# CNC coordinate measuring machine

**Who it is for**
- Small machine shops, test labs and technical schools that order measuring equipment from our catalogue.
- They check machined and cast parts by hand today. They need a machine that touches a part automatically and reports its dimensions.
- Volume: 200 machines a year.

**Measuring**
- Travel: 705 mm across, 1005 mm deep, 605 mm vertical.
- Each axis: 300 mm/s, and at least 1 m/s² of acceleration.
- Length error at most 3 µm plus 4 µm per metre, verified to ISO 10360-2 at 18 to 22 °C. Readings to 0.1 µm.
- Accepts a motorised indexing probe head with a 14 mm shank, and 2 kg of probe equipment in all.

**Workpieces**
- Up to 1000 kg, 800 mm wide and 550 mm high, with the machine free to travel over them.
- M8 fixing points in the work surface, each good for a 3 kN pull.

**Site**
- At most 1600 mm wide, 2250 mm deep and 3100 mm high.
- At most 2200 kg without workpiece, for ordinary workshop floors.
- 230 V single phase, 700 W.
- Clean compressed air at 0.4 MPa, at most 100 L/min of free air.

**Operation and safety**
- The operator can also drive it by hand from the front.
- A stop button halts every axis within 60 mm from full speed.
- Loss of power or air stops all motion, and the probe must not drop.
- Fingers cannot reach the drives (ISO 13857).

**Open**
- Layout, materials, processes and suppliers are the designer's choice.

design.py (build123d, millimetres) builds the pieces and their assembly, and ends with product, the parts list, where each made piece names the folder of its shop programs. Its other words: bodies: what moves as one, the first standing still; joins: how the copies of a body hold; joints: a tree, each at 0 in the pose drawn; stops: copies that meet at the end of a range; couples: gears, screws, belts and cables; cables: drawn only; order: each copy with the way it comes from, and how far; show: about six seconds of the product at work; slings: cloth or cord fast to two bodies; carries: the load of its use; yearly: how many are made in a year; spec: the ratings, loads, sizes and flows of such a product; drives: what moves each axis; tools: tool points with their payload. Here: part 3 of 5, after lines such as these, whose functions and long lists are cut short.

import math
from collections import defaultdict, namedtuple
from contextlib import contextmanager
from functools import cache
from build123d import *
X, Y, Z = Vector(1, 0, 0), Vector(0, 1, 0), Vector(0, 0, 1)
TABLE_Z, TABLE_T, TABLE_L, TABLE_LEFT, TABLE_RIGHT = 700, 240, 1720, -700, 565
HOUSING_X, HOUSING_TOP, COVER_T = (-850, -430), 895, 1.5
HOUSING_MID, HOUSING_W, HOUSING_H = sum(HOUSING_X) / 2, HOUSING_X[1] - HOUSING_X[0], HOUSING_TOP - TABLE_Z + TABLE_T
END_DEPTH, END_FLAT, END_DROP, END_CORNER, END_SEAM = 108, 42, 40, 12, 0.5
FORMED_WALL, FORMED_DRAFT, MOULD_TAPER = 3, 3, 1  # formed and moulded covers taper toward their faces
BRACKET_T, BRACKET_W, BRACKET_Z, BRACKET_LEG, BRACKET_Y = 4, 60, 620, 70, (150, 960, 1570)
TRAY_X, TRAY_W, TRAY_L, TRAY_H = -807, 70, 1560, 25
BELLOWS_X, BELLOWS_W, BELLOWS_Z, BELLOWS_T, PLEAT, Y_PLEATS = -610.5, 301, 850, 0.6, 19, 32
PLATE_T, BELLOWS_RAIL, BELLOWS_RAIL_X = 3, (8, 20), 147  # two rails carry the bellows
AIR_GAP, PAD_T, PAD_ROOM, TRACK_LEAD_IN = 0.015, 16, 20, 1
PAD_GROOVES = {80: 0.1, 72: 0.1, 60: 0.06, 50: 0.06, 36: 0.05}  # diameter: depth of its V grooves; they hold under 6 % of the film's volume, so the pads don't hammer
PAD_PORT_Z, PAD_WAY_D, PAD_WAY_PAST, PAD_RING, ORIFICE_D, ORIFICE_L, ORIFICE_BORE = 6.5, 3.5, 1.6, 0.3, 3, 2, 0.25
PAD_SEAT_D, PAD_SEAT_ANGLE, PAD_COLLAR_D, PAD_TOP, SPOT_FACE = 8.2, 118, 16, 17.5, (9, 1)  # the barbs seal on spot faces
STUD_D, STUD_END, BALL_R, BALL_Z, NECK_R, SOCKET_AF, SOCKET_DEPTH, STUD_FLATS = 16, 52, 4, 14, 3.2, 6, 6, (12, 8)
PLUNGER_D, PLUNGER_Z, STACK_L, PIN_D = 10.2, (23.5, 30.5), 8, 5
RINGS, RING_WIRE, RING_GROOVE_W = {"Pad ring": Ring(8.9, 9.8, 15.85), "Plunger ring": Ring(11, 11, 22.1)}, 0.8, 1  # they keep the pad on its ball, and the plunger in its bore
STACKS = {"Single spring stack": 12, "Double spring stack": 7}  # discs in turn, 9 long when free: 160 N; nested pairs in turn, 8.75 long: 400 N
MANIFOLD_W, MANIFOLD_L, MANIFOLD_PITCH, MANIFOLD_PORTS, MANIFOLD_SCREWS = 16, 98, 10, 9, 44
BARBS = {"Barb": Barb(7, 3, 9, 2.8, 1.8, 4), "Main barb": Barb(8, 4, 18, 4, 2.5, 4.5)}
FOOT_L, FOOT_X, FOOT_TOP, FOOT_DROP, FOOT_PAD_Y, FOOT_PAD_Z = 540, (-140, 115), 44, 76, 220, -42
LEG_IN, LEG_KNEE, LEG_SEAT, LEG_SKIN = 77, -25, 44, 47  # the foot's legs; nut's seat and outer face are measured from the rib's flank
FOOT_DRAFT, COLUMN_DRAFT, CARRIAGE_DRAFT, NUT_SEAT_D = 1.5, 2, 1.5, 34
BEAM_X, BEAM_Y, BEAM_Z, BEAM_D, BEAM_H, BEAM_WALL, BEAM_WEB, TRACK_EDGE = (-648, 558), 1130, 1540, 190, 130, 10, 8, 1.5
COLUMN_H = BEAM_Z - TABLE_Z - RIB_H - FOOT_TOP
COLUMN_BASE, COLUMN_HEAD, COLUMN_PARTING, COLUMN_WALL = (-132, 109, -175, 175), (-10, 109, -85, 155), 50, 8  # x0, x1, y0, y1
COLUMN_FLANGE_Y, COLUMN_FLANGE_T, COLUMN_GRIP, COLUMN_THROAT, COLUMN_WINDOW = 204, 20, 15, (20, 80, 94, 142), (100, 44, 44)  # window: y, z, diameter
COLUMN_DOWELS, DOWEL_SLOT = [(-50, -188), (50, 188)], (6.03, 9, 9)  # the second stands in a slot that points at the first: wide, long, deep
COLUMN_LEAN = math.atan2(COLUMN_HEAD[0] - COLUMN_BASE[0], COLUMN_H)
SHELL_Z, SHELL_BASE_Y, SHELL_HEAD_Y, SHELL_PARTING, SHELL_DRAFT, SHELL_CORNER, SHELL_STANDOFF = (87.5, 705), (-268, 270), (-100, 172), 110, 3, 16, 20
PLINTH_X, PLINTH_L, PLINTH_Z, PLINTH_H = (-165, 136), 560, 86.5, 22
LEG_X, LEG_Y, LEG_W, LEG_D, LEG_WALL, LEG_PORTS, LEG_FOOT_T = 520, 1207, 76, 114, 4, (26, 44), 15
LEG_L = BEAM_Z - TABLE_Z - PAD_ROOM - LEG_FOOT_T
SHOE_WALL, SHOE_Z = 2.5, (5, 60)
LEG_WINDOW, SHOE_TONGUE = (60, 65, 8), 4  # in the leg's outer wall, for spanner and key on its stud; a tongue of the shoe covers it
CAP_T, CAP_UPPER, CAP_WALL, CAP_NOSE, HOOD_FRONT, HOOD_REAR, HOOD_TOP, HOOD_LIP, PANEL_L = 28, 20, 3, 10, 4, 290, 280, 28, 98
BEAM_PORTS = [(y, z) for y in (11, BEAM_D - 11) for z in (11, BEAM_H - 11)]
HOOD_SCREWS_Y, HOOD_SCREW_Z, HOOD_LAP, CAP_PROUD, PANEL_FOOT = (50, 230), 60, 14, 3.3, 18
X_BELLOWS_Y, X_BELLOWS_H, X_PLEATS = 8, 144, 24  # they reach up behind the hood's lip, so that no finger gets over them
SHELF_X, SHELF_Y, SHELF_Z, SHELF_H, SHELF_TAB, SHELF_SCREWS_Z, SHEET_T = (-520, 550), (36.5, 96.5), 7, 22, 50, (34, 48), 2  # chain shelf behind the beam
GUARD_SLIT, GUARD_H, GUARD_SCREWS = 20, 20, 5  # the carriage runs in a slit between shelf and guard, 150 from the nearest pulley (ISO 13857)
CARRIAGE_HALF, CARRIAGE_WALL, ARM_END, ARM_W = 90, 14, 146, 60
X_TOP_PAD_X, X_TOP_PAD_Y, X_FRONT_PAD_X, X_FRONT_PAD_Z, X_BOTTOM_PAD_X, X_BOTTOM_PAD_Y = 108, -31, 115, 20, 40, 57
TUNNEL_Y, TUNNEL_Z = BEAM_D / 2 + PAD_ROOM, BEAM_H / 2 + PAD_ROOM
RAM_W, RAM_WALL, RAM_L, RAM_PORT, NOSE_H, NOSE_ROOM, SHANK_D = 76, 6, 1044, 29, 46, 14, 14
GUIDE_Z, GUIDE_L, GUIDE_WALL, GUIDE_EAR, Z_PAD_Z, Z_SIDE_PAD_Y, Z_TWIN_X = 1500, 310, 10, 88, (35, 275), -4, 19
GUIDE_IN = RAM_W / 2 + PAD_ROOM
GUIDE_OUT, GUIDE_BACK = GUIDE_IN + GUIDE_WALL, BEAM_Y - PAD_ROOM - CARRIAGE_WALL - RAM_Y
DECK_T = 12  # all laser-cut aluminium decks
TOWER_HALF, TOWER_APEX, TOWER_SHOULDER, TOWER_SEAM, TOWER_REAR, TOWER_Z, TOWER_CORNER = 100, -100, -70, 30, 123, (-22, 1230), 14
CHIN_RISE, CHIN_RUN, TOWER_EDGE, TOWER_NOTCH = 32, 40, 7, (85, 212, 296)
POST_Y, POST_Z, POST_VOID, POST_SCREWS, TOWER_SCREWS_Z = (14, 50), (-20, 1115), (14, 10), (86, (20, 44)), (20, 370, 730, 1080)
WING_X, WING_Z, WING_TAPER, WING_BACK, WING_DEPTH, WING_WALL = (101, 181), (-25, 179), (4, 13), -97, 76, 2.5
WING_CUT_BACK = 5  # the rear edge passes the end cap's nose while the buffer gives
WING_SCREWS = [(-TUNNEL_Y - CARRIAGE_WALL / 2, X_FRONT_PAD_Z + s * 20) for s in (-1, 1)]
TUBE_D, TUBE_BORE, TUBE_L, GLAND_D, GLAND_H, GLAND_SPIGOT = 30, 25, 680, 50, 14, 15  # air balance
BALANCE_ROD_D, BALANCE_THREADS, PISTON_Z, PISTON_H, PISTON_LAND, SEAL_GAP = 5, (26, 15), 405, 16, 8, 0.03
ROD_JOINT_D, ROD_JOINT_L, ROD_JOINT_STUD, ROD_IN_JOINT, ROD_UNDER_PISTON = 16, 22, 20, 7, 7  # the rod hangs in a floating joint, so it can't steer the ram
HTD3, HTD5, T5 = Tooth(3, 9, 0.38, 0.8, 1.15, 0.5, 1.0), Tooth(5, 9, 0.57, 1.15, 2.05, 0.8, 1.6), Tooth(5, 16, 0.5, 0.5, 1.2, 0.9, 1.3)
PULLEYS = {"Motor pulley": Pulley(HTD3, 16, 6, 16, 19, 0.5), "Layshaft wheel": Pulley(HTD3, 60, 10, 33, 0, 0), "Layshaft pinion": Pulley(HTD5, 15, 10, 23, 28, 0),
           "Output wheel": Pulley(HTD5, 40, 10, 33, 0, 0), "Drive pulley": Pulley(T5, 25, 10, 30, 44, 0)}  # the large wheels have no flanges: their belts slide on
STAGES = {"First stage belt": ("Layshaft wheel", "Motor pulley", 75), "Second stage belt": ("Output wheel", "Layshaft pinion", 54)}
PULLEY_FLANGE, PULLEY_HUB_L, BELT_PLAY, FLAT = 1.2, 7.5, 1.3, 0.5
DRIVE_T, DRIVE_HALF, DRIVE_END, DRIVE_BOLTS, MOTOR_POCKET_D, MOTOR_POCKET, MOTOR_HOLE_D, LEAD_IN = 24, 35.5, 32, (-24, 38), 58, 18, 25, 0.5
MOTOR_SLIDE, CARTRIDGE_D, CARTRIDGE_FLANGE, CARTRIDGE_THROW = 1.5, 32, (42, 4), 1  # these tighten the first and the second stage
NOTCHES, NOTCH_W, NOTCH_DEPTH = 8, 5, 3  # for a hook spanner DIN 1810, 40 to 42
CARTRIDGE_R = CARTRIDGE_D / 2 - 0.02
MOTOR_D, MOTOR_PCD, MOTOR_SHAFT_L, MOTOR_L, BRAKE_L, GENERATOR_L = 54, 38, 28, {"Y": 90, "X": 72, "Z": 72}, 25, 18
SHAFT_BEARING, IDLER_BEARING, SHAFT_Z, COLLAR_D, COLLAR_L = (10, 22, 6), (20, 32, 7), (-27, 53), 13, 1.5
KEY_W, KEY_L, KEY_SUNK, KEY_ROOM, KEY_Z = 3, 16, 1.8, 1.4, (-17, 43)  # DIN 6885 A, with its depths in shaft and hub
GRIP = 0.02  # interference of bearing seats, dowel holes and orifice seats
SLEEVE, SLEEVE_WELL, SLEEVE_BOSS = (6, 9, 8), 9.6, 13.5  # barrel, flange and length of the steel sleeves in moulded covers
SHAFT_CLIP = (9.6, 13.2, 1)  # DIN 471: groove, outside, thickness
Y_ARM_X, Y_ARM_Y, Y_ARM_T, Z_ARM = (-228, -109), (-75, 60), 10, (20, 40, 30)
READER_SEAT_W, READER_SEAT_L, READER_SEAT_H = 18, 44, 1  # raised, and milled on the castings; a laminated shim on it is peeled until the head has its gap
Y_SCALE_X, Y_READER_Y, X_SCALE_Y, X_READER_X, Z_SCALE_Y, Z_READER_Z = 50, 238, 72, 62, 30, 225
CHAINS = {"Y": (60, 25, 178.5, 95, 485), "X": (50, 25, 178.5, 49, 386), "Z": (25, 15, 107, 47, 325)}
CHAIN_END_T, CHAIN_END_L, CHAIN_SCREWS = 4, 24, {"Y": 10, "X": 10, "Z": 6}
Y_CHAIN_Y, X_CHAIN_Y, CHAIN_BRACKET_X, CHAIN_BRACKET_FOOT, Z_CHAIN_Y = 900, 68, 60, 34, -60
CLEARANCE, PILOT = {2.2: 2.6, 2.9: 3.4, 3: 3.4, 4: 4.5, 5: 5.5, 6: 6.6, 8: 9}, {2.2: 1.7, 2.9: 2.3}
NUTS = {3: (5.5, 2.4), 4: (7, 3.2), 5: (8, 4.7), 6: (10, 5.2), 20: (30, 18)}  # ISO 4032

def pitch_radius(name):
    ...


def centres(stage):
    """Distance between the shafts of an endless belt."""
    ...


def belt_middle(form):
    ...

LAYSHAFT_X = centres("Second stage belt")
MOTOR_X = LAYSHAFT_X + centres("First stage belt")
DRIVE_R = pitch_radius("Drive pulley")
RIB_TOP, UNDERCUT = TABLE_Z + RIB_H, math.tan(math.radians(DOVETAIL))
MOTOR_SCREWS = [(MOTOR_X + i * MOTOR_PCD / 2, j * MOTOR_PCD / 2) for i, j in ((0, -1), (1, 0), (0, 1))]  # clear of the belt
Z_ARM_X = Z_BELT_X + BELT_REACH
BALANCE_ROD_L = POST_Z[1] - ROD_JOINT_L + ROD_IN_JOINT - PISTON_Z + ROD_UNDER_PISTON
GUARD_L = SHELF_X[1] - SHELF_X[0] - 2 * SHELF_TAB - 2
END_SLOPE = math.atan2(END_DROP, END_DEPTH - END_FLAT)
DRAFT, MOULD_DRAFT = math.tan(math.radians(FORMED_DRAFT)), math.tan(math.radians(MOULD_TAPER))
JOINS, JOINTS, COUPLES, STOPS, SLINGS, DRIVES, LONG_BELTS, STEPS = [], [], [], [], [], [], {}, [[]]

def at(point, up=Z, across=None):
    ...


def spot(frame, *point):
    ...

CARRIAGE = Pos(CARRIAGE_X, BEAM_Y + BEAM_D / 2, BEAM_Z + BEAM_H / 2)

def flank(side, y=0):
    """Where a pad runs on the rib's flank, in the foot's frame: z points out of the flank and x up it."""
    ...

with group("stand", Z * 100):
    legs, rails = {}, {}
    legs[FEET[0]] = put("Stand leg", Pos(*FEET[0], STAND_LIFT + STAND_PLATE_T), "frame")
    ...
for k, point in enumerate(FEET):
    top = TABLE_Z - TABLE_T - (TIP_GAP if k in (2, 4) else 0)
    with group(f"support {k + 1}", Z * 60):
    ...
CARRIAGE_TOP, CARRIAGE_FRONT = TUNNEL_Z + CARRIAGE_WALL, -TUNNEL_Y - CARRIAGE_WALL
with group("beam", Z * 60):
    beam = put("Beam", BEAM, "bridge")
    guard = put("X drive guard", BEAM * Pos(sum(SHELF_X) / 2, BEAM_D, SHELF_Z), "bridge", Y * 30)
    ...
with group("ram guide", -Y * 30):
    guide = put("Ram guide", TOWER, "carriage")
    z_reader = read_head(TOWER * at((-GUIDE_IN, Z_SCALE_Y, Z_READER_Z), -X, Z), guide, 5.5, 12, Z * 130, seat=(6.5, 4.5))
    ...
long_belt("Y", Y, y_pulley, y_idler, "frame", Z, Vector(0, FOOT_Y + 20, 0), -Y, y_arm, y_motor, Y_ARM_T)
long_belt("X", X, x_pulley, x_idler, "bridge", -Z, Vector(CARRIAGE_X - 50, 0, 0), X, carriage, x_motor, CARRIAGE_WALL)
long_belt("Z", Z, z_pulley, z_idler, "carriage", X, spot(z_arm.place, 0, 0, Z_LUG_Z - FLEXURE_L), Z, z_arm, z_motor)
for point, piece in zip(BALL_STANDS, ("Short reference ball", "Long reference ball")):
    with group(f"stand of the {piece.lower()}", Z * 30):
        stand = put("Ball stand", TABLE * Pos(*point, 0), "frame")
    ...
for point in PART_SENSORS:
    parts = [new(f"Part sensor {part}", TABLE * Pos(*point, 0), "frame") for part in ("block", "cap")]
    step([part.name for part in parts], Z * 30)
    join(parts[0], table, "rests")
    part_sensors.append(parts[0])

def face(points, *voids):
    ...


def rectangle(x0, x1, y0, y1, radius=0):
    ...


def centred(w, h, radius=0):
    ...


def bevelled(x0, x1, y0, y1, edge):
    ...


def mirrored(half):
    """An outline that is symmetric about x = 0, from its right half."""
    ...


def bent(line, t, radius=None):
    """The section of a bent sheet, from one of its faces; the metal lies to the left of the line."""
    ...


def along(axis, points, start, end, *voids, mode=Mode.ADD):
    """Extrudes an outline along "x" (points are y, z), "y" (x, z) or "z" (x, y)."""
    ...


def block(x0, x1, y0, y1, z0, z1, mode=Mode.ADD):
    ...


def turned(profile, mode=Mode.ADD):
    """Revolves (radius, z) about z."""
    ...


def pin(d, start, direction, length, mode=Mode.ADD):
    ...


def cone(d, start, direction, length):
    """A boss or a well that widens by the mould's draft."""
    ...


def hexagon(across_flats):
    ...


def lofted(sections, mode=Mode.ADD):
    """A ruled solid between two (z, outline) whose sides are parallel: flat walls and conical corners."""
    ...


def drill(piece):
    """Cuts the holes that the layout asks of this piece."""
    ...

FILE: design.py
@cache
def end_cover_body(inset, past=0):
    """The end cover's outside, or with the wall as inset its inside; past carries it on beyond the rim."""
    with BuildPart() as body:
        half, front, top = HOUSING_W / 2 - inset, inset - END_DEPTH, HOUSING_H - END_FLAT * DRAFT
        knee = Vector(-END_FLAT, top) + Vector(math.sin(END_SLOPE), -math.cos(END_SLOPE)) * inset
        height = lambda y: knee.Y + (y - knee.X) * math.tan(END_SLOPE)
        crest = (HOUSING_H - inset - height(0)) / (math.tan(END_SLOPE) - DRAFT)
        along("x", [(past, inset - past * DRAFT), (past, HOUSING_H - inset + past * DRAFT), (crest, height(crest)), (front, height(front)), (front, inset - front * DRAFT)], -half - 9, half + 9)
        along("z", mirrored([(half + (front - 1) * DRAFT, front - 1), (half + (past + 1) * DRAFT, past + 1)]), -20, HOUSING_H + 20, mode=Mode.INTERSECT)
        fillet([e for e in body.edges() if e.center().Y < past - 1], END_CORNER - inset)
    return body.part


def make_guideway_end_cover():
    with BuildPart() as cover:
        add(end_cover_body(0, -END_SEAM))
        add(end_cover_body(FORMED_WALL, 1), mode=Mode.SUBTRACT)
        drill("Guideway end cover")
    return cover.part


def make_tray_bracket():
    with BuildPart() as bracket:
        reach = HOUSING_X[0] + COVER_T - TABLE_LEFT + BRACKET_T
        along("y", bent([(0, -BRACKET_LEG), (0, 0), (reach, 0), (reach, BRACKET_LEG)], BRACKET_T), -BRACKET_W / 2, BRACKET_W / 2)
        drill("Tray bracket")
    return bracket.part


def make_y_chain_tray():
    with BuildPart() as tray:
        along("y", bent([(-TRAY_W / 2, TRAY_H), (-TRAY_W / 2, 0), (TRAY_W / 2, 0), (TRAY_W / 2, TRAY_H)], COVER_T), -TRAY_L / 2, TRAY_L / 2)
        drill("Y chain tray")
    return tray.part


def make_guide_bellows_plate():
    with BuildPart() as plate:  # it also shuts the way over the bellows to the Y pulleys
        along("z", mirrored([(50, -34, 4), (50, 38, 10), (155, 38, 4), (155, HOUSING_TOP - FORMED_WALL - 2 - RIB_TOP, 4)]), 0, PLATE_T)
        drill("Guide bellows plate")
    return plate.part


def make_foot_bellows_plate():
    with BuildPart() as plate:
        along("z", mirrored([(76, 10, 4), (76, 24, 4), (128, 24, 4), (128, BELLOWS_Z + 1 - RIB_TOP, 2), (150, BELLOWS_Z + 1 - RIB_TOP, 2), (150, 98, 4)]), 0, PLATE_T)
        drill("Foot bellows plate")
    return plate.part


def make_bellows_rail():
    with BuildPart() as rail:
        along("y", centred(*BELLOWS_RAIL), 0, TABLE_L)
        drill("Bellows rail")
    return rail.part


def make_bellows(length, width, pleats):
    """Pleats along x, PLEAT deep at most, with a flap at each end."""
    with BuildPart() as bellows:
        run = (length - BELLOWS_T) / (2 * pleats)
        depth = min(math.sqrt(PLEAT**2 - run**2), PLEAT - BELLOWS_T * PLEAT / run)
        lift = BELLOWS_T * math.hypot(run, depth) / run
        ridge = [(BELLOWS_T / 2 + k * run, depth * (1 - k % 2)) for k in range(2 * pleats + 1)]
        along("y", ridge + [(x, z + lift) for x, z in reversed(ridge)], -width / 2, width / 2)
        for x in (0, length - BELLOWS_T):
            block(x, x + BELLOWS_T, -width / 2, width / 2, 2, PLEAT)
    return bellows.part


def make_cable_chain(axis):
    """Side bands and cross bars round a bend; z = 0 is the tray, and x runs from the fixed end to the bend."""
    wide, high, rise, lower, upper = CHAINS[axis]
    with BuildPart() as chain:
        band = [(0, 0), (lower + rise / 2, 0, rise / 2), (lower + rise / 2, rise, rise / 2), (lower - upper, rise), (lower - upper, rise - high),
                (lower + rise / 2 - high, rise - high, rise / 2 - high), (lower + rise / 2 - high, high, rise / 2 - high), (0, high)]
        for y in (-wide / 2, wide / 2 - 1.5):
            along("y", band, y, y + 1.5)
        radius, bars = (rise - high) / 2, []
        for k in range(2, int((lower + math.pi * radius + upper) / high) - 1):
            s = k * high - lower
            turn = min(max(s / radius, 0), math.pi)
            link = Pos(lower + min(s, 0) - max(s - math.pi * radius, 0), 0, rise / 2) * Rot(0, -math.degrees(turn), 0)
            bars += [link * Solid.make_box(8, wide - 1, 1.5, Plane((-4, 0.5 - wide / 2, z - radius))) for z in (0.3 - high / 2, high / 2 - 1.8)]
        add(bars)
        block(0, CHAIN_END_L, 1 - wide / 2, wide / 2 - 1, 0, CHAIN_END_T)
        drill(f"{axis} cable chain")
    return chain.part


def make_chain_end(axis):
    with BuildPart() as end:
        half = CHAINS[axis][0] / 2 - 1.5
        block(0, CHAIN_END_L, -half, half, -CHAIN_END_T, 0)
        drill(f"{axis} chain end")
    return end.part


# ================================================================ air bearings
PAD_SEAT_TIP = BALL_Z - BALL_R / math.sin(math.radians(PAD_SEAT_ANGLE / 2))
PAD_SEAT_Z = PAD_SEAT_TIP + PAD_SEAT_D / 2 / math.tan(math.radians(PAD_SEAT_ANGLE / 2))


def pad_profile(d):
    """The running face is z = 0; the ball lies in a drilled seat inside the collar."""
    r, collar, seat = d / 2, PAD_COLLAR_D / 2, PAD_SEAT_D / 2
    return [(0, 0), (r - 0.5, 0), (r, 0.5), (r, PAD_T - 3), (r - 3, PAD_T), (collar + PAD_TOP - PAD_T, PAD_T), (collar, PAD_TOP), (seat, PAD_TOP), (seat, PAD_SEAT_Z), (0, PAD_SEAT_TIP)]


def ring_groove(piece):
    _, groove, z = RINGS[piece]
    turned(rectangle(0, groove / 2, z - RING_GROOVE_W / 2, z + RING_GROOVE_W / 2), Mode.SUBTRACT)


def make_air_pad(d):
    with BuildPart() as pad:
        turned(pad_profile(d))
        ring_groove("Pad ring")
        pin(ORIFICE_D - GRIP, (0, 0, 0), Z, PAD_PORT_Z, Mode.SUBTRACT)
        pin(PAD_WAY_D, (-PAD_WAY_PAST, 0, PAD_PORT_Z), X, d / 2, Mode.SUBTRACT)
        deep, reach = PAD_GROOVES[d], PAD_RING * d  # a straight groove takes the air from the orifice to a ring groove
        along("y", [(-deep, 0), (deep, 0), (0, deep)], -reach, reach, mode=Mode.SUBTRACT)
        turned([(reach - deep, 0), (reach + deep, 0), (reach, deep)], Mode.SUBTRACT)
        drill(f"Air pad {d}")
    return pad.part


def make_wire_ring(piece):
    with BuildPart() as ring:
        Torus((RINGS[piece].outside - RING_WIRE) / 2, RING_WIRE / 2)
        block(0, RINGS[piece].outside, -1, 1, -RING_WIRE, RING_WIRE, Mode.SUBTRACT)
    return ring.part


def make_orifice():
    with BuildPart() as jewel:
        turned(rectangle(ORIFICE_BORE / 2, ORIFICE_D / 2, 0, ORIFICE_L))
    return jewel.part


def make_barb(piece):
    flats, head, tip, tail, way_d, thread_l = BARBS[piece]
    with BuildPart() as barb:
        along("z", hexagon(flats), 0, head)
        turned([(0, -thread_l), (2.5, -thread_l), (2.5, head), (tail / 2, head), (tail / 2, tip - 3), (0.6 * tail, tip - 3), (0.43 * tail, tip), (0, tip)])
        pin(way_d, (0, 0, -thread_l), Z, tip + thread_l, Mode.SUBTRACT)
    return barb.part


def make_port_plug():
    with BuildPart() as plug:
        along("z", hexagon(7), 0, 3)
        pin(5, (0, 0, 0), -Z, 4)
    return plug.part

def ball_end(shoulder):
    """Ball and neck, up to that height."""
    add(Pos(0, 0, BALL_Z) * Solid.make_sphere(BALL_R))
    pin(2 * NECK_R, (0, 0, BALL_Z), Z, shoulder - BALL_Z)


STUD_PROFILE = [(0, PAD_ROOM), (STUD_D / 2 - 0.7, PAD_ROOM), (STUD_D / 2, PAD_ROOM + 0.7), (STUD_D / 2, STUD_END - 0.7), (STUD_D / 2 - 0.7, STUD_END), (0, STUD_END)]  # M16 x 1
PLUNGER_R, PLUNGER_TIP = PLUNGER_D / 2 - 0.04, PLUNGER_Z[1] + STACK_L + 1
PLUNGER_PROFILE = [(0, PLUNGER_Z[0]), (PLUNGER_R - 0.3, PLUNGER_Z[0]), (PLUNGER_R, PLUNGER_Z[0] + 0.3), (PLUNGER_R, PLUNGER_Z[1]), (PIN_D / 2, PLUNGER_Z[1]),
                   (PIN_D / 2, PLUNGER_TIP - 0.5), (PIN_D / 2 - 0.5, PLUNGER_TIP), (0, PLUNGER_TIP)]


def make_pad_stud():
    with BuildPart() as stud:
        turned(STUD_PROFILE)
        ball_end(PAD_ROOM)
        along("z", hexagon(SOCKET_AF), STUD_END - SOCKET_DEPTH, STUD_END, mode=Mode.SUBTRACT)
    return stud.part


def make_flatted_pad_stud():
    with BuildPart() as stud:
        turned(STUD_PROFILE)
        ball_end(PAD_ROOM)
        for s in (-1, 1):
            block(-STUD_D, STUD_D, *sorted((s * STUD_FLATS[0] / 2, s * STUD_D)), STUD_END - STUD_FLATS[1], STUD_END, Mode.SUBTRACT)
    return stud.part


def make_preload_screw():
    with BuildPart() as sleeve:
        r, floor = PLUNGER_D / 2, PLUNGER_Z[1] + STACK_L
        turned([(r, PAD_ROOM + 0.3), (r + 0.3, PAD_ROOM), *STUD_PROFILE[1:-1], (PIN_D / 2 + 0.25, STUD_END), (PIN_D / 2 + 0.25, floor), (r, floor)])
        ring_groove("Plunger ring")
        along("z", hexagon(SOCKET_AF), STUD_END - SOCKET_DEPTH, STUD_END, mode=Mode.SUBTRACT)
    return sleeve.part


def make_plunger():
    with BuildPart() as plunger:
        turned(PLUNGER_PROFILE)
        ball_end(PLUNGER_Z[0])
    return plunger.part


def make_spring_stack(piece):
    with BuildPart() as stack:  # loose discs DIN 2093 A10, drawn as one solid at their fitted length
        rims = [(k % 2, k * STACK_L / STACKS[piece]) for k in range(STACKS[piece] + 1)]
        turned([(4.9 + 0.1 * out, z) for out, z in rims] + [(2.7 - 0.1 * (1 - out), z) for out, z in reversed(rims)])
    return stack.part


def make_manifold():
    with BuildPart() as bar:
        block(-MANIFOLD_L / 2, MANIFOLD_L / 2, -MANIFOLD_W / 2, MANIFOLD_W / 2, -MANIFOLD_W, 0)
        drill("Manifold")
    return bar.part


# ================================================================ bridge
FOOT_TAN = math.tan(math.radians(FOOT_DRAFT))


def foot_section(stock=0):
    """A saddle over the rib; its legs taper for the sand, and below the knee their outer faces follow the flanks."""
    taper, top, skin = (PAD_ROOM + FOOT_DROP) * FOOT_TAN, FOOT_TOP + stock, spot(flank(1), 0, 0, LEG_SKIN)
    tip, knee = (skin.X + (z - skin.Z) * UNDERCUT for z in (-FOOT_DROP, LEG_KNEE))
    leg = [(LEG_IN, PAD_ROOM, 5), (LEG_IN + taper, -FOOT_DROP, 4), (tip, -FOOT_DROP, 4), (knee, LEG_KNEE, 0), (knee + (PAD_ROOM - LEG_KNEE) * FOOT_TAN, PAD_ROOM, 4)]
    edge = (top - PAD_ROOM) * FOOT_TAN
    return [*leg, (FOOT_X[1] - edge, PAD_ROOM, 3), (FOOT_X[1], top), (FOOT_X[0], top), (FOOT_X[0] + edge, PAD_ROOM, 3), *((-x, z, r) for x, z, r in reversed(leg))]


def reader_seat(x, y, z, length, width, stock=0):
    """A pad that hangs from a cast wall at height z; its sides taper for the sand."""
    high = READER_SEAT_H + stock
    lofted([(z - drop, rectangle(x - length / 2 + lean, x + length / 2 - lean, y - width / 2 + lean, y + width / 2 - lean, 2 - lean)) for drop, lean in ((high, high * FOOT_TAN), (0, 0))])


def make_foot():
    with BuildPart() as foot:
        along("y", foot_section(), -FOOT_L / 2, FOOT_L / 2)
        reader_seat(Y_SCALE_X, Y_READER_Y, PAD_ROOM, READER_SEAT_W, READER_SEAT_L)
        drill("Foot")
    return foot.part


def between(a, b, share):
    return [u + (v - u) * share for u, v in zip(a, b)]


def drafted(x0, x1, y0, y1, parting, draft, radius):
    """A section that is widest at its parting."""
    left, right = (abs(x - parting) * math.tan(math.radians(draft)) for x in (x0, x1))
    return [(parting, y0), (x1, y0 + right, radius), (x1, y1 - right, radius), (parting, y1), (x0, y1 - left, radius), (x0, y0 + left, radius)]


def column_section(z, inset=0):
    x0, x1, y0, y1 = between(COLUMN_BASE, COLUMN_HEAD, z / COLUMN_H)
    return z, drafted(x0 + inset / math.cos(COLUMN_LEAN), x1 - inset, y0 + inset, y1 - inset, COLUMN_PARTING, COLUMN_DRAFT, 14 - inset)


def column_body(below, above):
    """The outside, with so much stock on foot and head."""
    with BuildPart() as body:
        x, thin = COLUMN_PARTING, 200 * math.tan(math.radians(1.1))
        lofted([(z, drafted(*between(COLUMN_BASE, COLUMN_HEAD, z / COLUMN_H)[:2], -COLUMN_FLANGE_Y, COLUMN_FLANGE_Y, x, COLUMN_DRAFT, 6)) for z in (-below, COLUMN_FLANGE_T + 1)])
        along("y", [(x - 200, -20), (x + 200, -20), (x + 200, COLUMN_FLANGE_T - thin), (x, COLUMN_FLANGE_T), (x - 200, COLUMN_FLANGE_T - thin)], -300, 300, mode=Mode.INTERSECT)
        lofted([column_section(COLUMN_FLANGE_T / 2), column_section(COLUMN_H + above)])
    return body.part


def column_room(below, above):
    """The core: the hollow and the cable throat in the head."""
    with BuildPart() as room:
        lofted([column_section(-below, COLUMN_WALL), column_section(COLUMN_H - COLUMN_FLANGE_T, COLUMN_WALL)])
        along("z", drafted(*COLUMN_THROAT, COLUMN_PARTING, COLUMN_DRAFT, 10), COLUMN_H - 2 * COLUMN_FLANGE_T, COLUMN_H + above)
    return room.part


def dowel_slot():
    first, second = (Vector(point) for point in COLUMN_DOWELS)
    return at(second, Z, second - first) * face(centred(DOWEL_SLOT[1], DOWEL_SLOT[0], DOWEL_SLOT[0] / 2))


def make_column():
    with BuildPart() as column:
        add(column_body(0, 0))
        add(column_room(1, 1), mode=Mode.SUBTRACT)
        pin(COLUMN_WINDOW[2], (COLUMN_BASE[0] - 5, *COLUMN_WINDOW[:2]), X, 30, Mode.SUBTRACT)
        extrude(dowel_slot(), amount=DOWEL_SLOT[2], dir=Z, mode=Mode.SUBTRACT)
        drill("Column")
    return column.part


def column_shell_body(side, inset, below=0, above=0, past=-0.3):
    """Half of the column's skin (side 1: toward the table), from past its parting."""
    with BuildPart() as body:
        sections = []
        for z in (SHELL_Z[0] - below, SHELL_Z[1] + above):
            y0, y1 = between(SHELL_BASE_Y, SHELL_HEAD_Y, (z - SHELL_Z[0]) / (SHELL_Z[1] - SHELL_Z[0]))
            stand = SHELL_STANDOFF + FORMED_WALL - inset
            x = COLUMN_BASE[1] + stand if side > 0 else COLUMN_BASE[0] + z * math.tan(COLUMN_LEAN) - stand / math.cos(COLUMN_LEAN)
            rim, slope = SHELL_PARTING - side * past, math.tan(math.radians(SHELL_DRAFT))
            y0, y1, lean = y0 + inset * 1.04, y1 - inset * 1.02, abs(x - SHELL_PARTING) * slope
            sections.append((z, [(rim, y0 - past * slope), (x, y0 + lean, SHELL_CORNER - inset), (x, y1 - lean, SHELL_CORNER - inset), (rim, y1 + past * slope)]))
        lofted(sections)
    return body.part


def make_column_shell(piece, side):
    with BuildPart() as shell:
        add(column_shell_body(side, 0))
        add(column_shell_body(side, FORMED_WALL, 1, 1, 1), mode=Mode.SUBTRACT)
        drill(piece)
    return shell.part


def make_plinth():
    with BuildPart() as plinth:
        x0, x1, half, gap = *PLINTH_X, PLINTH_L / 2, 2 * COVER_T + 0.5
        along("y", bent([(x1, -PLINTH_H), (x1, 0), (x0, 0), (x0, -PLINTH_H)], COVER_T), gap - half, half - gap)
        along("x", bent([(half, -PLINTH_H), (half, 0), (-half, 0), (-half, -PLINTH_H)], COVER_T), x0 + gap, x1 - gap)
        along("z", rectangle(-128, 116, -176, 182, 10), -5, 1, mode=Mode.SUBTRACT)
        drill("Plinth")
    return plinth.part


LEG_OUTLINE = centred(LEG_W, LEG_D, 10)
LEG_VOID = mirrored([(17, LEG_WALL - LEG_D / 2, 2), (17, -35, 6), (LEG_W / 2 - LEG_WALL, -35, 2), (LEG_W / 2 - LEG_WALL, 35, 2), (17, 35, 6), (17, LEG_D / 2 - LEG_WALL, 2)])


def make_leg():
    with BuildPart() as leg:
        along("z", LEG_OUTLINE, 0, LEG_L, LEG_VOID)
        wide, high, corner = LEG_WINDOW
        along("x", rectangle(-wide / 2, wide / 2, -high, high, corner), LEG_W / 2 - LEG_WALL, LEG_W / 2, mode=Mode.SUBTRACT)
        drill("Leg")
    return leg.part


def make_leg_foot():
    with BuildPart() as plate:
        along("z", LEG_OUTLINE, 0, LEG_FOOT_T)
        drill("Leg foot")
    return plate.part


def make_leg_shoe():
    with BuildPart() as shoe:
        grown = lambda by: centred(LEG_W + 2 * by, LEG_D + 2 * by, 10 + by)
        along("z", grown(0.3 + SHOE_WALL), *SHOE_Z)
        chamfer(shoe.faces().sort_by(Axis.Z)[-1].edges(), 1.5)
        along("z", grown(0.3), 0, SHOE_Z[1], mode=Mode.SUBTRACT)
        block(-18, 18, LEG_D / 2, LEG_D / 2 + 1, 42, 54)
        half, top = LEG_WINDOW[0] / 2 + SHOE_TONGUE, PAD_ROOM + LEG_FOOT_T + LEG_WINDOW[1] + SHOE_TONGUE
        along("x", mirrored([(half, SHOE_Z[0]), (half, top, LEG_WINDOW[2])]), LEG_W / 2 + 0.3, LEG_W / 2 + 0.3 + SHOE_WALL)
        drill("Leg shoe")
    return shoe.part


def beam_cells():
    near, top, gusset, web = BEAM_WALL, BEAM_H - BEAM_WALL, 14, (BEAM_D - BEAM_WEB) / 2
    front = [(near + gusset, near, 4), (web, near, 4), (web, top, 4), (near + gusset, top, 4), (near, top - gusset, 4), (near, near + gusset, 4)]
    return front, [(BEAM_D - y, z, r) for y, z, r in reversed(front)]


def make_beam():
    with BuildPart() as beam:
        along("x", bevelled(0, BEAM_D, 0, BEAM_H, TRACK_EDGE), *BEAM_X, *beam_cells())
        for axis, size in (("y", BEAM_H), ("z", BEAM_D)):  # lead-in for the carriage's pads
            for edge, s in ((0, 1), (size, -1)):
                along(axis, [(BEAM_X[0], edge), (BEAM_X[0] + TRACK_LEAD_IN, edge), (BEAM_X[0], edge + s * TRACK_LEAD_IN)], 0, BEAM_D, mode=Mode.SUBTRACT)
        drill("Beam")
    return beam.part


def cap_profile(inset):
    front, rear, top = HOOD_FRONT - CAP_PROUD + inset, HOOD_REAR + CAP_PROUD - inset, HOOD_TOP + CAP_PROUD - inset
    return [(inset - CAP_NOSE, inset - 3, 9 - inset), (rear, inset - 3, 9 - inset), (rear, top, 7.5 - inset), (front, top, 7.5 - inset),
            (front, BEAM_H + 10 - inset, 7 + inset), (inset - CAP_NOSE, BEAM_H - inset, 9 - inset)]


def cap_body(inset):
    """Thick over the beam's end, thinner beside the hood. z runs along the beam, x to the rear and y up."""
    with BuildPart() as body:
        lofted([(z, cap_profile(inset + z * MOULD_DRAFT)) for z in (0, CAP_T - inset)])
        fillet(body.faces().sort_by(Axis.Z)[-1].edges(), 5 - inset)
        ledge = BEAM_H + 2 - 1.1 * inset
        along("x", [(ledge + 5 + inset / 2, CAP_UPPER - inset, 3 + inset), (ledge, CAP_T + 1), (300, CAP_T + 1), (300, CAP_UPPER - inset)], -20, 300, mode=Mode.SUBTRACT)
    return body.part


def cap_wells():
    return [cone(SLEEVE_WELL, (*port, SLEEVE[2]), Z, CAP_T) for port in BEAM_PORTS]


def make_end_cap(piece, side):
    """Drawn for the right end; the left one is its mirror image."""
    with BuildPart() as cap:
        add(cap_body(0))
        add(cap_body(CAP_WALL), mode=Mode.SUBTRACT)
        add([cone(SLEEVE_BOSS, (*port, 0), Z, CAP_T - 2) for port in BEAM_PORTS])
        add(cap_wells(), mode=Mode.SUBTRACT)
        rib = X_BELLOWS_Y + PLEAT / 2  # the bellows end on this rib
        lofted([(z, rectangle(rib - 1 - grow, rib + 1 + grow, BEAM_H + 12 - grow, HOOD_TOP - 10 + grow)) for z, grow in ((0, 0), (CAP_UPPER - 2, 0.2))])
        if side < 0:
            mirror(about=Plane.XY, mode=Mode.REPLACE)
        drill(piece)
    return cap.part


def make_drive_panel():
    with BuildPart() as panel:  # hides the X drive's end of the beam, and carries the end of the left bellows
        top, gap = HOOD_TOP - BEAM_H - 8, 2 * COVER_T + 0.5
        along("x", bent([(0, top), (0, 0), (PANEL_FOOT, 0)], COVER_T), 0.5, PANEL_L - gap)
        along("z", bent([(0.5, 0), (PANEL_L, 0), (PANEL_L, PLEAT + 5)], COVER_T), gap, top)
        drill("Drive panel")
    return panel.part


def make_beam_hood():
    with BuildPart() as hood:
        along("x", bent([(HOOD_REAR, 7), (HOOD_REAR, HOOD_TOP), (HOOD_FRONT, HOOD_TOP), (HOOD_FRONT, HOOD_TOP - HOOD_LIP)], COVER_T, 3), BEAM_X[0] - HOOD_LAP, BEAM_X[1] + HOOD_LAP)
        drill("Beam hood")
    return hood.part


def make_x_chain_shelf():
    with BuildPart() as shelf:  # a trough on two arms; it also shuts the way up to the X drive
        (x0, x1), (near, far), relief = SHELF_X, SHELF_Y, 2 * SHEET_T
        along("x", bent([(near + relief, 0), (far, 0), (far, SHELF_H)], SHEET_T), x0, x1)
        along("x", bent([(near, SHELF_H), (near, 0), (near + relief + 1, 0)], SHEET_T), x0 + SHELF_TAB + relief, x1 - SHELF_TAB - relief)
        for x in (x0, x1 - SHELF_TAB):
            along("x", bent([(0, SHELF_SCREWS_Z[1] + 8), (0, 0), (near + relief + 1, 0)], SHEET_T), x, x + SHELF_TAB)
        drill("X chain shelf")
    return shelf.part


def make_x_drive_guard():
    with BuildPart() as guard:
        along("x", bent([(0, GUARD_H), (0, 0), (SHELF_Y[0] - GUARD_SLIT, 0)], SHEET_T), -GUARD_L / 2, GUARD_L / 2)
        drill("X drive guard")
    return guard.part


def make_x_chain_bracket():
    with BuildPart() as bracket:
        top = BEAM_Z + SHELF_Z + SHEET_T + CHAINS["X"][2] - CARRIAGE.position.Z - CARRIAGE_TOP
        reach = X_CHAIN_Y + CHAINS["X"][0] / 2 - PAD_ROOM - CARRIAGE_WALL
        along("x", bent([(-CHAIN_BRACKET_FOOT, 0), (0, 0), (0, top), (reach, top)], SHEET_T), -14, 14)
        drill("X chain bracket")
    return bracket.part


def make_z_chain_bracket():
    with BuildPart() as bracket:
        along("z", bent([(0, Z_CHAIN_Y - CHAINS["Z"][0] / 2 - POST_Y[0]), (0, 0), (-22, 0)], SHEET_T), -18, 18)
        drill("Z chain bracket")
    return bracket.part


def make_z_chain_plate():
    with BuildPart() as plate:
        along("z", rectangle(Z_CHAIN_Y - CHAINS["Z"][0] / 2, 6, -CHAIN_END_L / 2, CHAIN_END_L / 2, 3), 0, PLATE_T)
        drill("Z chain plate")
    return plate.part


# ================================================================ carriage, tower and ram
CARRIAGE_TAN = math.tan(math.radians(CARRIAGE_DRAFT))
TUNNEL = mirrored([(TUNNEL_Y - abs(z - X_FRONT_PAD_Z) * math.tan(math.radians(1.1)), z, r) for z, r in ((-TUNNEL_Z, 8), (X_FRONT_PAD_Z, 0), (TUNNEL_Z, 8))])


def carriage_ends(top, bottom):
    """The ring seen from the front: widest at the parting, which runs through the front pads."""
    return mirrored([(CARRIAGE_HALF - (X_FRONT_PAD_Z - bottom) * CARRIAGE_TAN, bottom), (CARRIAGE_HALF, X_FRONT_PAD_Z), (CARRIAGE_HALF - (top - X_FRONT_PAD_Z) * CARRIAGE_TAN, top)])


def make_carriage():
    with BuildPart() as carriage:
        along("y", carriage_ends(CARRIAGE_TOP, -CARRIAGE_TOP), CARRIAGE_FRONT, -CARRIAGE_FRONT)
        block(-ARM_END, ARM_END, X_TOP_PAD_Y - ARM_W / 2, X_TOP_PAD_Y + ARM_W / 2, TUNNEL_Z, CARRIAGE_TOP)
        block(-ARM_END, ARM_END, CARRIAGE_FRONT, 0, X_FRONT_PAD_Z - ARM_W / 2, X_FRONT_PAD_Z + ARM_W / 2)
        along("x", TUNNEL, -ARM_END, ARM_END, mode=Mode.SUBTRACT)
        reader_seat(X_READER_X, X_SCALE_Y, TUNNEL_Z, READER_SEAT_L, READER_SEAT_W)
        drill("Carriage")
    return carriage.part


def make_bellows_frame():
    with BuildPart() as frame:
        top = X_BELLOWS_H - PAD_ROOM - CARRIAGE_WALL
        along("y", bent([(-CARRIAGE_HALF, top), (-CARRIAGE_HALF, 0), (CARRIAGE_HALF, 0), (CARRIAGE_HALF, top)], SHEET_T), -10.5, 10.5)
        drill("Bellows frame")
    return frame.part


GUIDE_OUTLINE = mirrored([(GUIDE_OUT, -GUIDE_OUT, 3), (GUIDE_OUT, GUIDE_BACK - GUIDE_WALL, 1), (GUIDE_EAR, GUIDE_BACK - GUIDE_WALL, 1), (GUIDE_EAR, GUIDE_BACK, 0), (GUIDE_IN, GUIDE_BACK, 0), (GUIDE_IN, GUIDE_OUT, 3)])
GUIDE_RIB = [(-GUIDE_IN + rise, Z_SCALE_Y + s * (READER_SEAT_W / 2 - rise)) for s, rise in ((1, 0), (1, READER_SEAT_H), (-1, READER_SEAT_H), (-1, 0))]  # the read head's seat
GUIDE_VOID = [*centred(2 * GUIDE_IN, 2 * GUIDE_IN, 9), *GUIDE_RIB]


def make_ram_guide():
    with BuildPart() as guide:
        along("z", GUIDE_OUTLINE, 0, GUIDE_L, GUIDE_VOID)
        drill("Ram guide")
    return guide.part


def make_guide_cap():
    with BuildPart() as cap:
        edge = GUIDE_OUT - 0.5
        along("z", [(-edge, -edge, 4), (edge, -edge, 4), (edge, 72, 4), (4, 72, 6), (4, 108, 4), (-86, 108, 4), (-86, 72, 4), (-edge, 72, 4)], 0, DECK_T, centred(106, 106, 8))
        drill("Guide cap")
    return cap.part


def post_section(side):
    """Its outer face lies under the tower's covers: drafted in front of their seam, straight behind it."""
    front, rear, middle = TOWER_HALF - FORMED_WALL * math.hypot(1, DRAFT), TOWER_HALF - COVER_T, sum(POST_Y) / 2
    points = [(GUIDE_OUT, POST_Y[0], 1), (front - (TOWER_SEAM - POST_Y[0]) * DRAFT, POST_Y[0], 1), (front + DRAFT, TOWER_SEAM + 1), (rear, TOWER_SEAM + 2.5), (rear, POST_Y[1], 1), (GUIDE_OUT, POST_Y[1], 1)]
    void = rectangle(GUIDE_OUT + 8, GUIDE_OUT + 8 + POST_VOID[0], middle - POST_VOID[1] / 2, middle + POST_VOID[1] / 2, 2)
    return [[(side * x, *rest) for x, *rest in ring] for ring in (points, void)]


def make_tower_post(piece, side):
    with BuildPart() as post:
        points, void = post_section(side)
        along("z", points, *POST_Z, void)
        drill(piece)
    return post.part


def make_tower_top_plate():
    with BuildPart() as plate:
        along("z", mirrored([(20, -14, 8), (40, 8, 8), (95, 8, 3), (95, 58, 3)]), 0, DECK_T)
        drill("Tower top plate")
    return plate.part


def make_tower_floor():
    with BuildPart() as floor:
        along("z", mirrored([(91.5, -52, 3), (96, 30), (96, TOWER_NOTCH[0], 3)]), 0, SHEET_T, rectangle(-50, 42, -42, 42, 4))
        drill("Tower floor")
    return floor.part


@cache
def tower_body(inset, past=0):
    """The tower's front shell as formed: a crowned face, drafted sides and top, and a chin that slopes back underneath."""
    with BuildPart() as body:
        half, rim = TOWER_HALF - inset * math.hypot(1, DRAFT), TOWER_SEAM + past
        shoulder = TOWER_HALF - (TOWER_SEAM - TOWER_SHOULDER) * DRAFT
        radius = (shoulder**2 + (TOWER_SHOULDER - TOWER_APEX) ** 2) / (2 * (TOWER_SHOULDER - TOWER_APEX))
        with BuildSketch(Plane.XY.offset(-150)) as section:
            add(face(mirrored([(half - (TOWER_SEAM - TOWER_APEX + 5) * DRAFT, TOWER_APEX - 5), (half + past * DRAFT, rim)])))
            with Locations((0, TOWER_APEX + radius)):
                Circle(radius - inset, mode=Mode.INTERSECT)
            fillet(section.vertices().filter_by(lambda v: TOWER_APEX + 10 < v.Y < 0), TOWER_CORNER - inset)
        extrude(amount=TOWER_Z[1] + 160)
        slope, ends = CHIN_RISE / CHIN_RUN, (TOWER_APEX - 2, rim + 5)
        chin = [(y, TOWER_Z[0] + CHIN_RISE - (y - TOWER_APEX) * slope + inset * math.hypot(1, slope)) for y in ends]
        top = [(y, TOWER_Z[1] - inset + (y - TOWER_SEAM) * DRAFT) for y in reversed(ends)]
        along("x", chin + top, -120, 120, mode=Mode.INTERSECT)
        caps = body.faces().sort_by(Axis.Z)
        fillet([e for cap in (caps[0], caps[-1]) for e in cap.edges() if e.center().Y < rim - 1], TOWER_EDGE - inset)
    return body.part


def make_tower_front():
    with BuildPart() as shell:
        add(tower_body(0))
        add(tower_body(FORMED_WALL, 1), mode=Mode.SUBTRACT)
        split(bisect_by=Plane.XY.offset(TOWER_Z[0]))
        drill("Tower front")
    return shell.part


def make_tower_back():
    with BuildPart() as back:
        front, bend, (low_y, low_z, open_z) = TOWER_SEAM + 0.5, 2 * COVER_T, TOWER_NOTCH
        flat, top = TOWER_REAR - bend - 0.5, TOWER_Z[1] - bend - 0.5
        along("z", bent([(TOWER_HALF, front), (TOWER_HALF, TOWER_REAR), (-TOWER_HALF, TOWER_REAR), (-TOWER_HALF, front)], COVER_T), open_z, top)
        for x in (-TOWER_HALF, TOWER_HALF - COVER_T):
            along("x", [(front, TOWER_Z[0]), (low_y, TOWER_Z[0], 3), (low_y, low_z, 5), (flat, low_z, 3), (flat, TOWER_Z[1]), (front, TOWER_Z[1])], x, x + COVER_T)
        along("x", bent([(TOWER_REAR, top - 5), (TOWER_REAR, TOWER_Z[1]), (front, TOWER_Z[1])], COVER_T), bend + 0.5 - TOWER_HALF, TOWER_HALF - bend - 0.5)
        drill("Tower back")
    return back.part


def wing_section(x, inset):
    """A full half ellipse that is open toward the beam; it narrows toward the wing's tip."""
    share = (x - WING_X[0]) / (WING_X[1] - WING_X[0])
    low, high = WING_Z[0] + WING_TAPER[0] * share + inset, WING_Z[1] - WING_TAPER[1] * share - inset
    back, front = WING_BACK + 1, WING_BACK - WING_DEPTH + 5 * share + inset
    quarters = [Edge.make_bezier((x, back, z), (x, front, z), (x, front, (low + high) / 2), weights=[1, 0.9, 1]) for z in (low, high)]
    return Wire([*quarters, Edge.make_line((x, back, high), (x, back, low))])


def wing_body(inset, past=0):
    with BuildPart() as body:
        root, tip = WING_X
        stations = (root - past, inset), (tip - 8, inset), (tip - 4 - 0.4 * inset, 1 + inset), (tip - 1 - 0.9 * inset, 4 + 0.5 * inset), (tip - inset, 8)
        add(Solid.make_loft([wing_section(*station) for station in stations], ruled=True))
        split(bisect_by=Plane((root, WING_BACK - WING_CUT_BACK, 0), z_dir=(3 * MOULD_DRAFT, 1, 0)), keep=Keep.BOTTOM)
    return body.part


def wing_wells():
    return [cone(SLEEVE_WELL, (ARM_END + SLEEVE[2], *point), X, WING_X[1] - ARM_END) for point in WING_SCREWS]


def make_wing(piece, side):
    with BuildPart() as wing:
        add(wing_body(0))
        add(wing_body(WING_WALL, 1), mode=Mode.SUBTRACT)
        add([cone(SLEEVE_BOSS, (ARM_END, *point), X, WING_X[1] - ARM_END - 1) for point in WING_SCREWS])
        add(wing_wells(), mode=Mode.SUBTRACT)
        if side < 0:
            mirror(about=Plane.YZ, mode=Mode.REPLACE)
        drill(piece)
    return wing.part


RAM_IN = RAM_W / 2 - RAM_WALL
RAM_VOID = mirrored([(17, -RAM_IN, 2), (RAM_IN, -17, 2), (RAM_IN, 17, 2), (17, RAM_IN, 2)])


def make_ram():
    with BuildPart() as ram:
        along("z", bevelled(-RAM_W / 2, RAM_W / 2, -RAM_W / 2, RAM_W / 2, TRACK_EDGE), 0, RAM_L, RAM_VOID)
        drill("Ram")
    return ram.part


NOSE_POCKET = mirrored([(15, -30, 6), (30, -15, 6), (30, 15, 6), (15, 30, 6)])


def make_ram_nose():
    with BuildPart() as nose:
        along("z", centred(RAM_W, RAM_W, 4), 0, NOSE_H)
        chamfer(nose.faces().sort_by(Axis.Z)[0].edges(), TRACK_LEAD_IN)
        along("z", NOSE_POCKET, NOSE_H - NOSE_ROOM, NOSE_H, mode=Mode.SUBTRACT)
        turned([(0, 0), (SHANK_D / 2 + LEAD_IN, 0), (0, SHANK_D / 2 + LEAD_IN)], Mode.SUBTRACT)
        drill("Ram nose")
    return nose.part


def make_ram_cap():
    with BuildPart() as cap:
        half = RAM_W / 2
        along("z", [(-half, -half, 3), (half, -half, 3), (half, 58, 10), (94, 58, 4), (94, 94, 4), (Z_ARM_X, 94, 3), (Z_ARM_X, half, 4), (-half, half, 3)], 0, DECK_T)
        pin(TUBE_D + 1, (0, 0, 0), Z, DECK_T, Mode.SUBTRACT)
        drill("Ram cap")
    return cap.part


def make_z_drive_arm():
    with BuildPart() as arm:
        block(0, Z_ARM[0], -Z_ARM[1] / 2, Z_ARM[1] / 2, 0, Z_ARM[2])
        drill("Z drive arm")
    return arm.part


GLAND_ROOM = 11
GLAND_PROFILE = [(GLAND_ROOM / 2, -GLAND_SPIGOT), (TUBE_BORE / 2 - 0.55, -GLAND_SPIGOT), (TUBE_BORE / 2 - 0.05, 0.5 - GLAND_SPIGOT), (TUBE_BORE / 2 - 0.05, 0), (GLAND_D / 2 - 0.5, 0), (GLAND_D / 2, 0.5),
                 (GLAND_D / 2, GLAND_H - 0.5), (GLAND_D / 2 - 0.5, GLAND_H), ((BALANCE_ROD_D + SEAL_GAP) / 2, GLAND_H), ((BALANCE_ROD_D + SEAL_GAP) / 2, GLAND_H - 4), (GLAND_ROOM / 2, GLAND_H - 4)]


def make_balance_gland():
    with BuildPart() as gland:
        turned(GLAND_PROFILE)
        drill("Balance gland")
    return gland.part


def make_balance_tube():
    with BuildPart() as tube:
        turned(rectangle(TUBE_BORE / 2, TUBE_D / 2, 0, TUBE_L))
    return tube.part


PISTON_R, PISTON_END = (TUBE_BORE - SEAL_GAP) / 2, (PISTON_H - PISTON_LAND) / 2
PISTON_PROFILE = [(BALANCE_ROD_D / 2, 0), (PISTON_R - 0.4, 0), (PISTON_R, PISTON_END), (PISTON_R, PISTON_H - PISTON_END), (PISTON_R - 0.4, PISTON_H), (BALANCE_ROD_D / 2, PISTON_H)]


def make_balance_piston():
    with BuildPart() as piston:  # it seals by its narrow gap alone, so that nothing rubs; each is turned to its own tube's measured bore, less SEAL_GAP
        turned(PISTON_PROFILE)
    return piston.part


def make_floating_joint():
    with BuildPart() as joint:  # its ball and sliding washer aren't drawn
        turned([(0, ROD_JOINT_STUD), (BALANCE_ROD_D / 2, ROD_JOINT_STUD), (BALANCE_ROD_D / 2, 0), (ROD_JOINT_D / 2, 0), (ROD_JOINT_D / 2, -ROD_JOINT_L / 2, 1), (0, -ROD_JOINT_L / 2)])
        along("z", hexagon(NUTS[5][0]), -ROD_JOINT_L, -ROD_JOINT_L / 2)
        drill("Floating joint")
    return joint.part


def make_balance_rod():
    with BuildPart() as rod:
        pin(BALANCE_ROD_D, (0, 0, 0), Z, BALANCE_ROD_L)
    return rod.part


# ================================================================ drives
HOUSING_OUTLINE = rectangle(-DRIVE_END, round(MOTOR_X) + 32, -DRIVE_HALF, DRIVE_HALF, 4)
SEAT_D, SHOULDER_D = SHAFT_BEARING[1] - GRIP, SHAFT_BEARING[1] - 3


def bearing_seats(x, y, start):
    """Two seats with a shoulder between them, each with its lead-in."""
    r, shoulder, width = SEAT_D / 2, SHOULDER_D / 2, SHAFT_BEARING[2]
    profile = [(0, start), (r + LEAD_IN, start), (r, start + LEAD_IN), (r, width), (shoulder, width), (shoulder, DRIVE_T - width), (r, DRIVE_T - width), (r, DRIVE_T - LEAD_IN), (r + LEAD_IN, DRIVE_T), (0, DRIVE_T)]
    revolve(Pos(x, y, 0) * (Plane.XZ * face(profile)), Axis((x, y, 0), Z), mode=Mode.SUBTRACT)


def make_drive_housing():
    with BuildPart() as housing:
        along("z", HOUSING_OUTLINE, 0, DRIVE_T)
        bearing_seats(0, 0, 0)
        pin(CARTRIDGE_D, (LAYSHAFT_X, CARTRIDGE_THROW, 0), Z, DRIVE_T, Mode.SUBTRACT)
        chamfer([e for e in housing.edges().filter_by(GeomType.CIRCLE) if abs(2 * e.radius - CARTRIDGE_D) < 0.1], LEAD_IN)
        pin(MOTOR_POCKET_D, (MOTOR_X, 0, 0), Z, MOTOR_POCKET, Mode.SUBTRACT)
        pin(MOTOR_HOLE_D, (MOTOR_X, 0, 0), Z, DRIVE_T, Mode.SUBTRACT)
        with BuildSketch():
            with Locations(*MOTOR_SCREWS):
                RectangleRounded(2 * MOTOR_SLIDE + CLEARANCE[3], CLEARANCE[3], 1.5)
        extrude(amount=DRIVE_T, mode=Mode.SUBTRACT)
        drill("Drive housing")
    return housing.part


CARTRIDGE_PROFILE = [(0, -CARTRIDGE_FLANGE[1]), (CARTRIDGE_FLANGE[0] / 2, -CARTRIDGE_FLANGE[1]), (CARTRIDGE_FLANGE[0] / 2, 0), (CARTRIDGE_R, 0), (CARTRIDGE_R, DRIVE_T - LEAD_IN), (CARTRIDGE_R - LEAD_IN, DRIVE_T), (0, DRIVE_T)]


def make_layshaft_cartridge():
    with BuildPart() as cartridge:
        turned(CARTRIDGE_PROFILE)
        with BuildSketch():
            with PolarLocations(CARTRIDGE_FLANGE[0] / 2, NOTCHES):
                SlotOverall(2 * NOTCH_DEPTH, NOTCH_W)
        extrude(amount=-CARTRIDGE_FLANGE[1], mode=Mode.SUBTRACT)
        bearing_seats(0, -CARTRIDGE_THROW, -CARTRIDGE_FLANGE[1])
    return cartridge.part


SHAFT_R, STUB_R, CENTRE_HOLE = (SHAFT_BEARING[0] + GRIP / 2) / 2, (SHAFT_BEARING[0] - GRIP) / 2, 2
SHAFT_PROFILE = [(0, SHAFT_Z[0]), (STUB_R - 0.5, SHAFT_Z[0]), (STUB_R, SHAFT_Z[0] + 0.5), (STUB_R, -1.1), (SHAFT_CLIP[0] / 2, -1.1), (SHAFT_CLIP[0] / 2, 0), (SHAFT_R, 0), (SHAFT_R, DRIVE_T),
                 (COLLAR_D / 2, DRIVE_T), (COLLAR_D / 2, DRIVE_T + COLLAR_L), (STUB_R, DRIVE_T + COLLAR_L), (STUB_R, SHAFT_Z[1] - 0.5), (STUB_R - 0.5, SHAFT_Z[1]), (0, SHAFT_Z[1])]
KEYWAYS = [rectangle(-KEY_W / 2, KEY_W / 2, z - KEY_L / 2, z + KEY_L / 2, KEY_W / 2) for z in KEY_Z]


def make_drive_shaft():
    with BuildPart() as shaft:
        turned(SHAFT_PROFILE)
        turned([(0, SHAFT_Z[0]), (CENTRE_HOLE * math.tan(math.radians(30)), SHAFT_Z[0]), (0, SHAFT_Z[0] + CENTRE_HOLE)], Mode.SUBTRACT)
        for keyway in KEYWAYS:
            along("x", keyway, SHAFT_BEARING[0] / 2 - KEY_SUNK, COLLAR_D, mode=Mode.SUBTRACT)
    return shaft.part


def make_key():
    with BuildPart() as key:
        along("z", centred(KEY_L, KEY_W, KEY_W / 2), 0, KEY_W)
    return key.part


def make_bearing_ring(size, outer):
    d, big, width = size
    race = d + 0.32 * (big - d)
    with BuildPart() as ring:
        turned(rectangle(race / 2 + 0.15, big / 2, 0, width, 0.3) if outer else rectangle(d / 2, race / 2, 0, width))
    return ring.part


def make_shaft_circlip():
    with BuildPart() as clip:
        groove, outside, thickness = SHAFT_CLIP
        turned(rectangle(groove / 2, outside / 2, 0, thickness))
        block(-outside, 0, -0.6, 0.6, 0, thickness, Mode.SUBTRACT)
    return clip.part


EXTERNAL_CIRCLIP_T = 1.2  # ring thickness
EXTERNAL_CIRCLIP_LUG = 4  # height of the lugs, across the ring
EXTERNAL_CIRCLIP_B = 2.6  # ring's width opposite the gap
EXTERNAL_CIRCLIP_HOLE = 2  # plier holes
EXTERNAL_CIRCLIP_WIDE = 4  # width of a lug, along the ring
EXTERNAL_CIRCLIP_GROOVE = 19  # groove diameter
EXTERNAL_CIRCLIP_GAP = 3.6  # gap between the lugs, fitted


def make_external_circlip_ring():
    inner = EXTERNAL_CIRCLIP_GROOVE / 2  # it sits on the groove's floor
    across = EXTERNAL_CIRCLIP_GAP / 2 + EXTERNAL_CIRCLIP_WIDE / 2  # from the middle to a plier hole
    with BuildPart() as ring:
        with BuildSketch() as flat:
            with Locations((0, 0.2 * EXTERNAL_CIRCLIP_B)):
                Circle(inner + 0.8 * EXTERNAL_CIRCLIP_B)  # off centre: the ring thins towards its lugs
            with Locations((-across, -0.6 * inner), (across, -0.6 * inner)):
                Rectangle(EXTERNAL_CIRCLIP_WIDE, inner + EXTERNAL_CIRCLIP_LUG, align=(Align.CENTER, Align.MAX))
            Circle(inner + EXTERNAL_CIRCLIP_LUG, mode=Mode.INTERSECT)
            Circle(inner, mode=Mode.SUBTRACT)
            Rectangle(EXTERNAL_CIRCLIP_GAP, inner + 2 * EXTERNAL_CIRCLIP_LUG, align=(Align.CENTER, Align.MAX), mode=Mode.SUBTRACT)
            fillet(flat.vertices(), 0.15 * EXTERNAL_CIRCLIP_B)
            down = math.sqrt((inner + EXTERNAL_CIRCLIP_LUG - EXTERNAL_CIRCLIP_HOLE) ** 2 - across**2)
            with Locations((-across, -down), (across, -down)):
                Circle(EXTERNAL_CIRCLIP_HOLE / 2, mode=Mode.SUBTRACT)  # for the pliers
        extrude(amount=EXTERNAL_CIRCLIP_T)
    return ring.part

def make_pulley(piece):
    form, teeth, d, hub, flange, phase = PULLEYS[piece]
    with BuildPart() as wheel:
        top, r = 2 * belt_middle(form), pitch_radius(piece)
        rim, root = r - form.land - 0.03, r - form.land - form.depth - 0.15
        groove = [(-form.root - 0.25, rim), (-form.tip - 0.2, root), (form.tip + 0.2, root), (form.root + 0.25, rim)]
        turns = [(2 * math.pi * (k + phase) / teeth + u / r, h) for k in range(teeth) for u, h in groove]
        along("z", [(h * math.cos(t), h * math.sin(t)) for t, h in turns], 0, top)
        if flange:
            pin(flange, (0, 0, 0), Z, PULLEY_FLANGE)
            pin(flange, (0, 0, top), -Z, PULLEY_FLANGE)
        pin(hub, (0, 0, top), Z, PULLEY_HUB_L)
        pin(d, (0, 0, 0), Z, top + PULLEY_HUB_L, Mode.SUBTRACT)
        if d == SHAFT_BEARING[0]:
            block(0, d / 2 + KEY_ROOM, -KEY_W / 2, KEY_W / 2, 0, top + PULLEY_HUB_L, Mode.SUBTRACT)
        drill(piece)
    return wheel.part


def make_belt(form, r1, r2, c, teeth):
    """Round pulleys at x = 0 and x = c; teeth lists their places along the pitch line, clockwise from the top of the first pulley."""
    a = math.asin((r1 - r2) / c)
    run, arc = c * math.cos(a), r2 * (math.pi - 2 * a)

    def point(s, h):
        s %= 2 * run + arc + r1 * (math.pi + 2 * a)
        if s < run:
            return (r1 + h) * math.sin(a) + s * math.cos(a), (r1 + h) * math.cos(a) - s * math.sin(a)
        if s < run + arc:
            return c + (r2 + h) * math.sin(a + (s - run) / r2), (r2 + h) * math.cos(a + (s - run) / r2)
        if s < 2 * run + arc:
            return c + (r2 + h) * math.sin(a) - (s - run - arc) * math.cos(a), -(r2 + h) * math.cos(a) - (s - run - arc) * math.sin(a)
        t = a - math.pi / 2 - (s - 2 * run - arc) / r1
        return (r1 + h) * math.cos(t), (r1 + h) * math.sin(t)

    tooth = [(-form.root, -form.land), (-form.tip, -form.land - form.depth), (form.tip, -form.land - form.depth), (form.root, -form.land)]
    ends = [point(s, form.back) for s in (0, run, run + arc, 2 * run + arc)]
    back = Wire([Edge.make_line(*ends[:2]), Edge.make_three_point_arc(ends[1], (c + r2 + form.back, 0), ends[2]), Edge.make_line(*ends[2:]), Edge.make_three_point_arc(ends[3], (-r1 - form.back, 0), ends[0])])
    with BuildPart() as belt:
        extrude(Pos(0, 0, -form.width / 2) * Face(back, [Wire.make_polygon([point(s + u, h) for s in teeth for u, h in tooth])]), amount=form.width, dir=Z, clean=False)
    return belt.part


def make_stage_belt(stage):
    large, small, count = STAGES[stage]
    form, r1, r2, c = PULLEYS[large].form, pitch_radius(large), pitch_radius(small), centres(stage)
    first = -r1 * (math.pi / 2 + math.asin((r1 - r2) / c))
    return make_belt(form, r1, r2, c, [first + k * form.pitch for k in range(count)])


def make_long_belt(axis):
    c, phase = LONG_BELTS[axis]
    return make_belt(T5, DRIVE_R, DRIVE_R, c, [phase + k * T5.pitch for k in range(round(2 * (c + math.pi * DRIVE_R) / T5.pitch))])


def make_motor_stator(axis):
    with BuildPart() as stator:
        length = MOTOR_L[axis]
        turned([(3.05, 2), (11, 2), (11, 0), (MOTOR_D / 2, 0, 1), (MOTOR_D / 2, -length, 1), (3.05, -length), (3.05, 10 - length), (17.5, 10 - length), (17.5, -10), (3.05, -10)])
        drill(f"{axis} motor stator")
    return stator.part
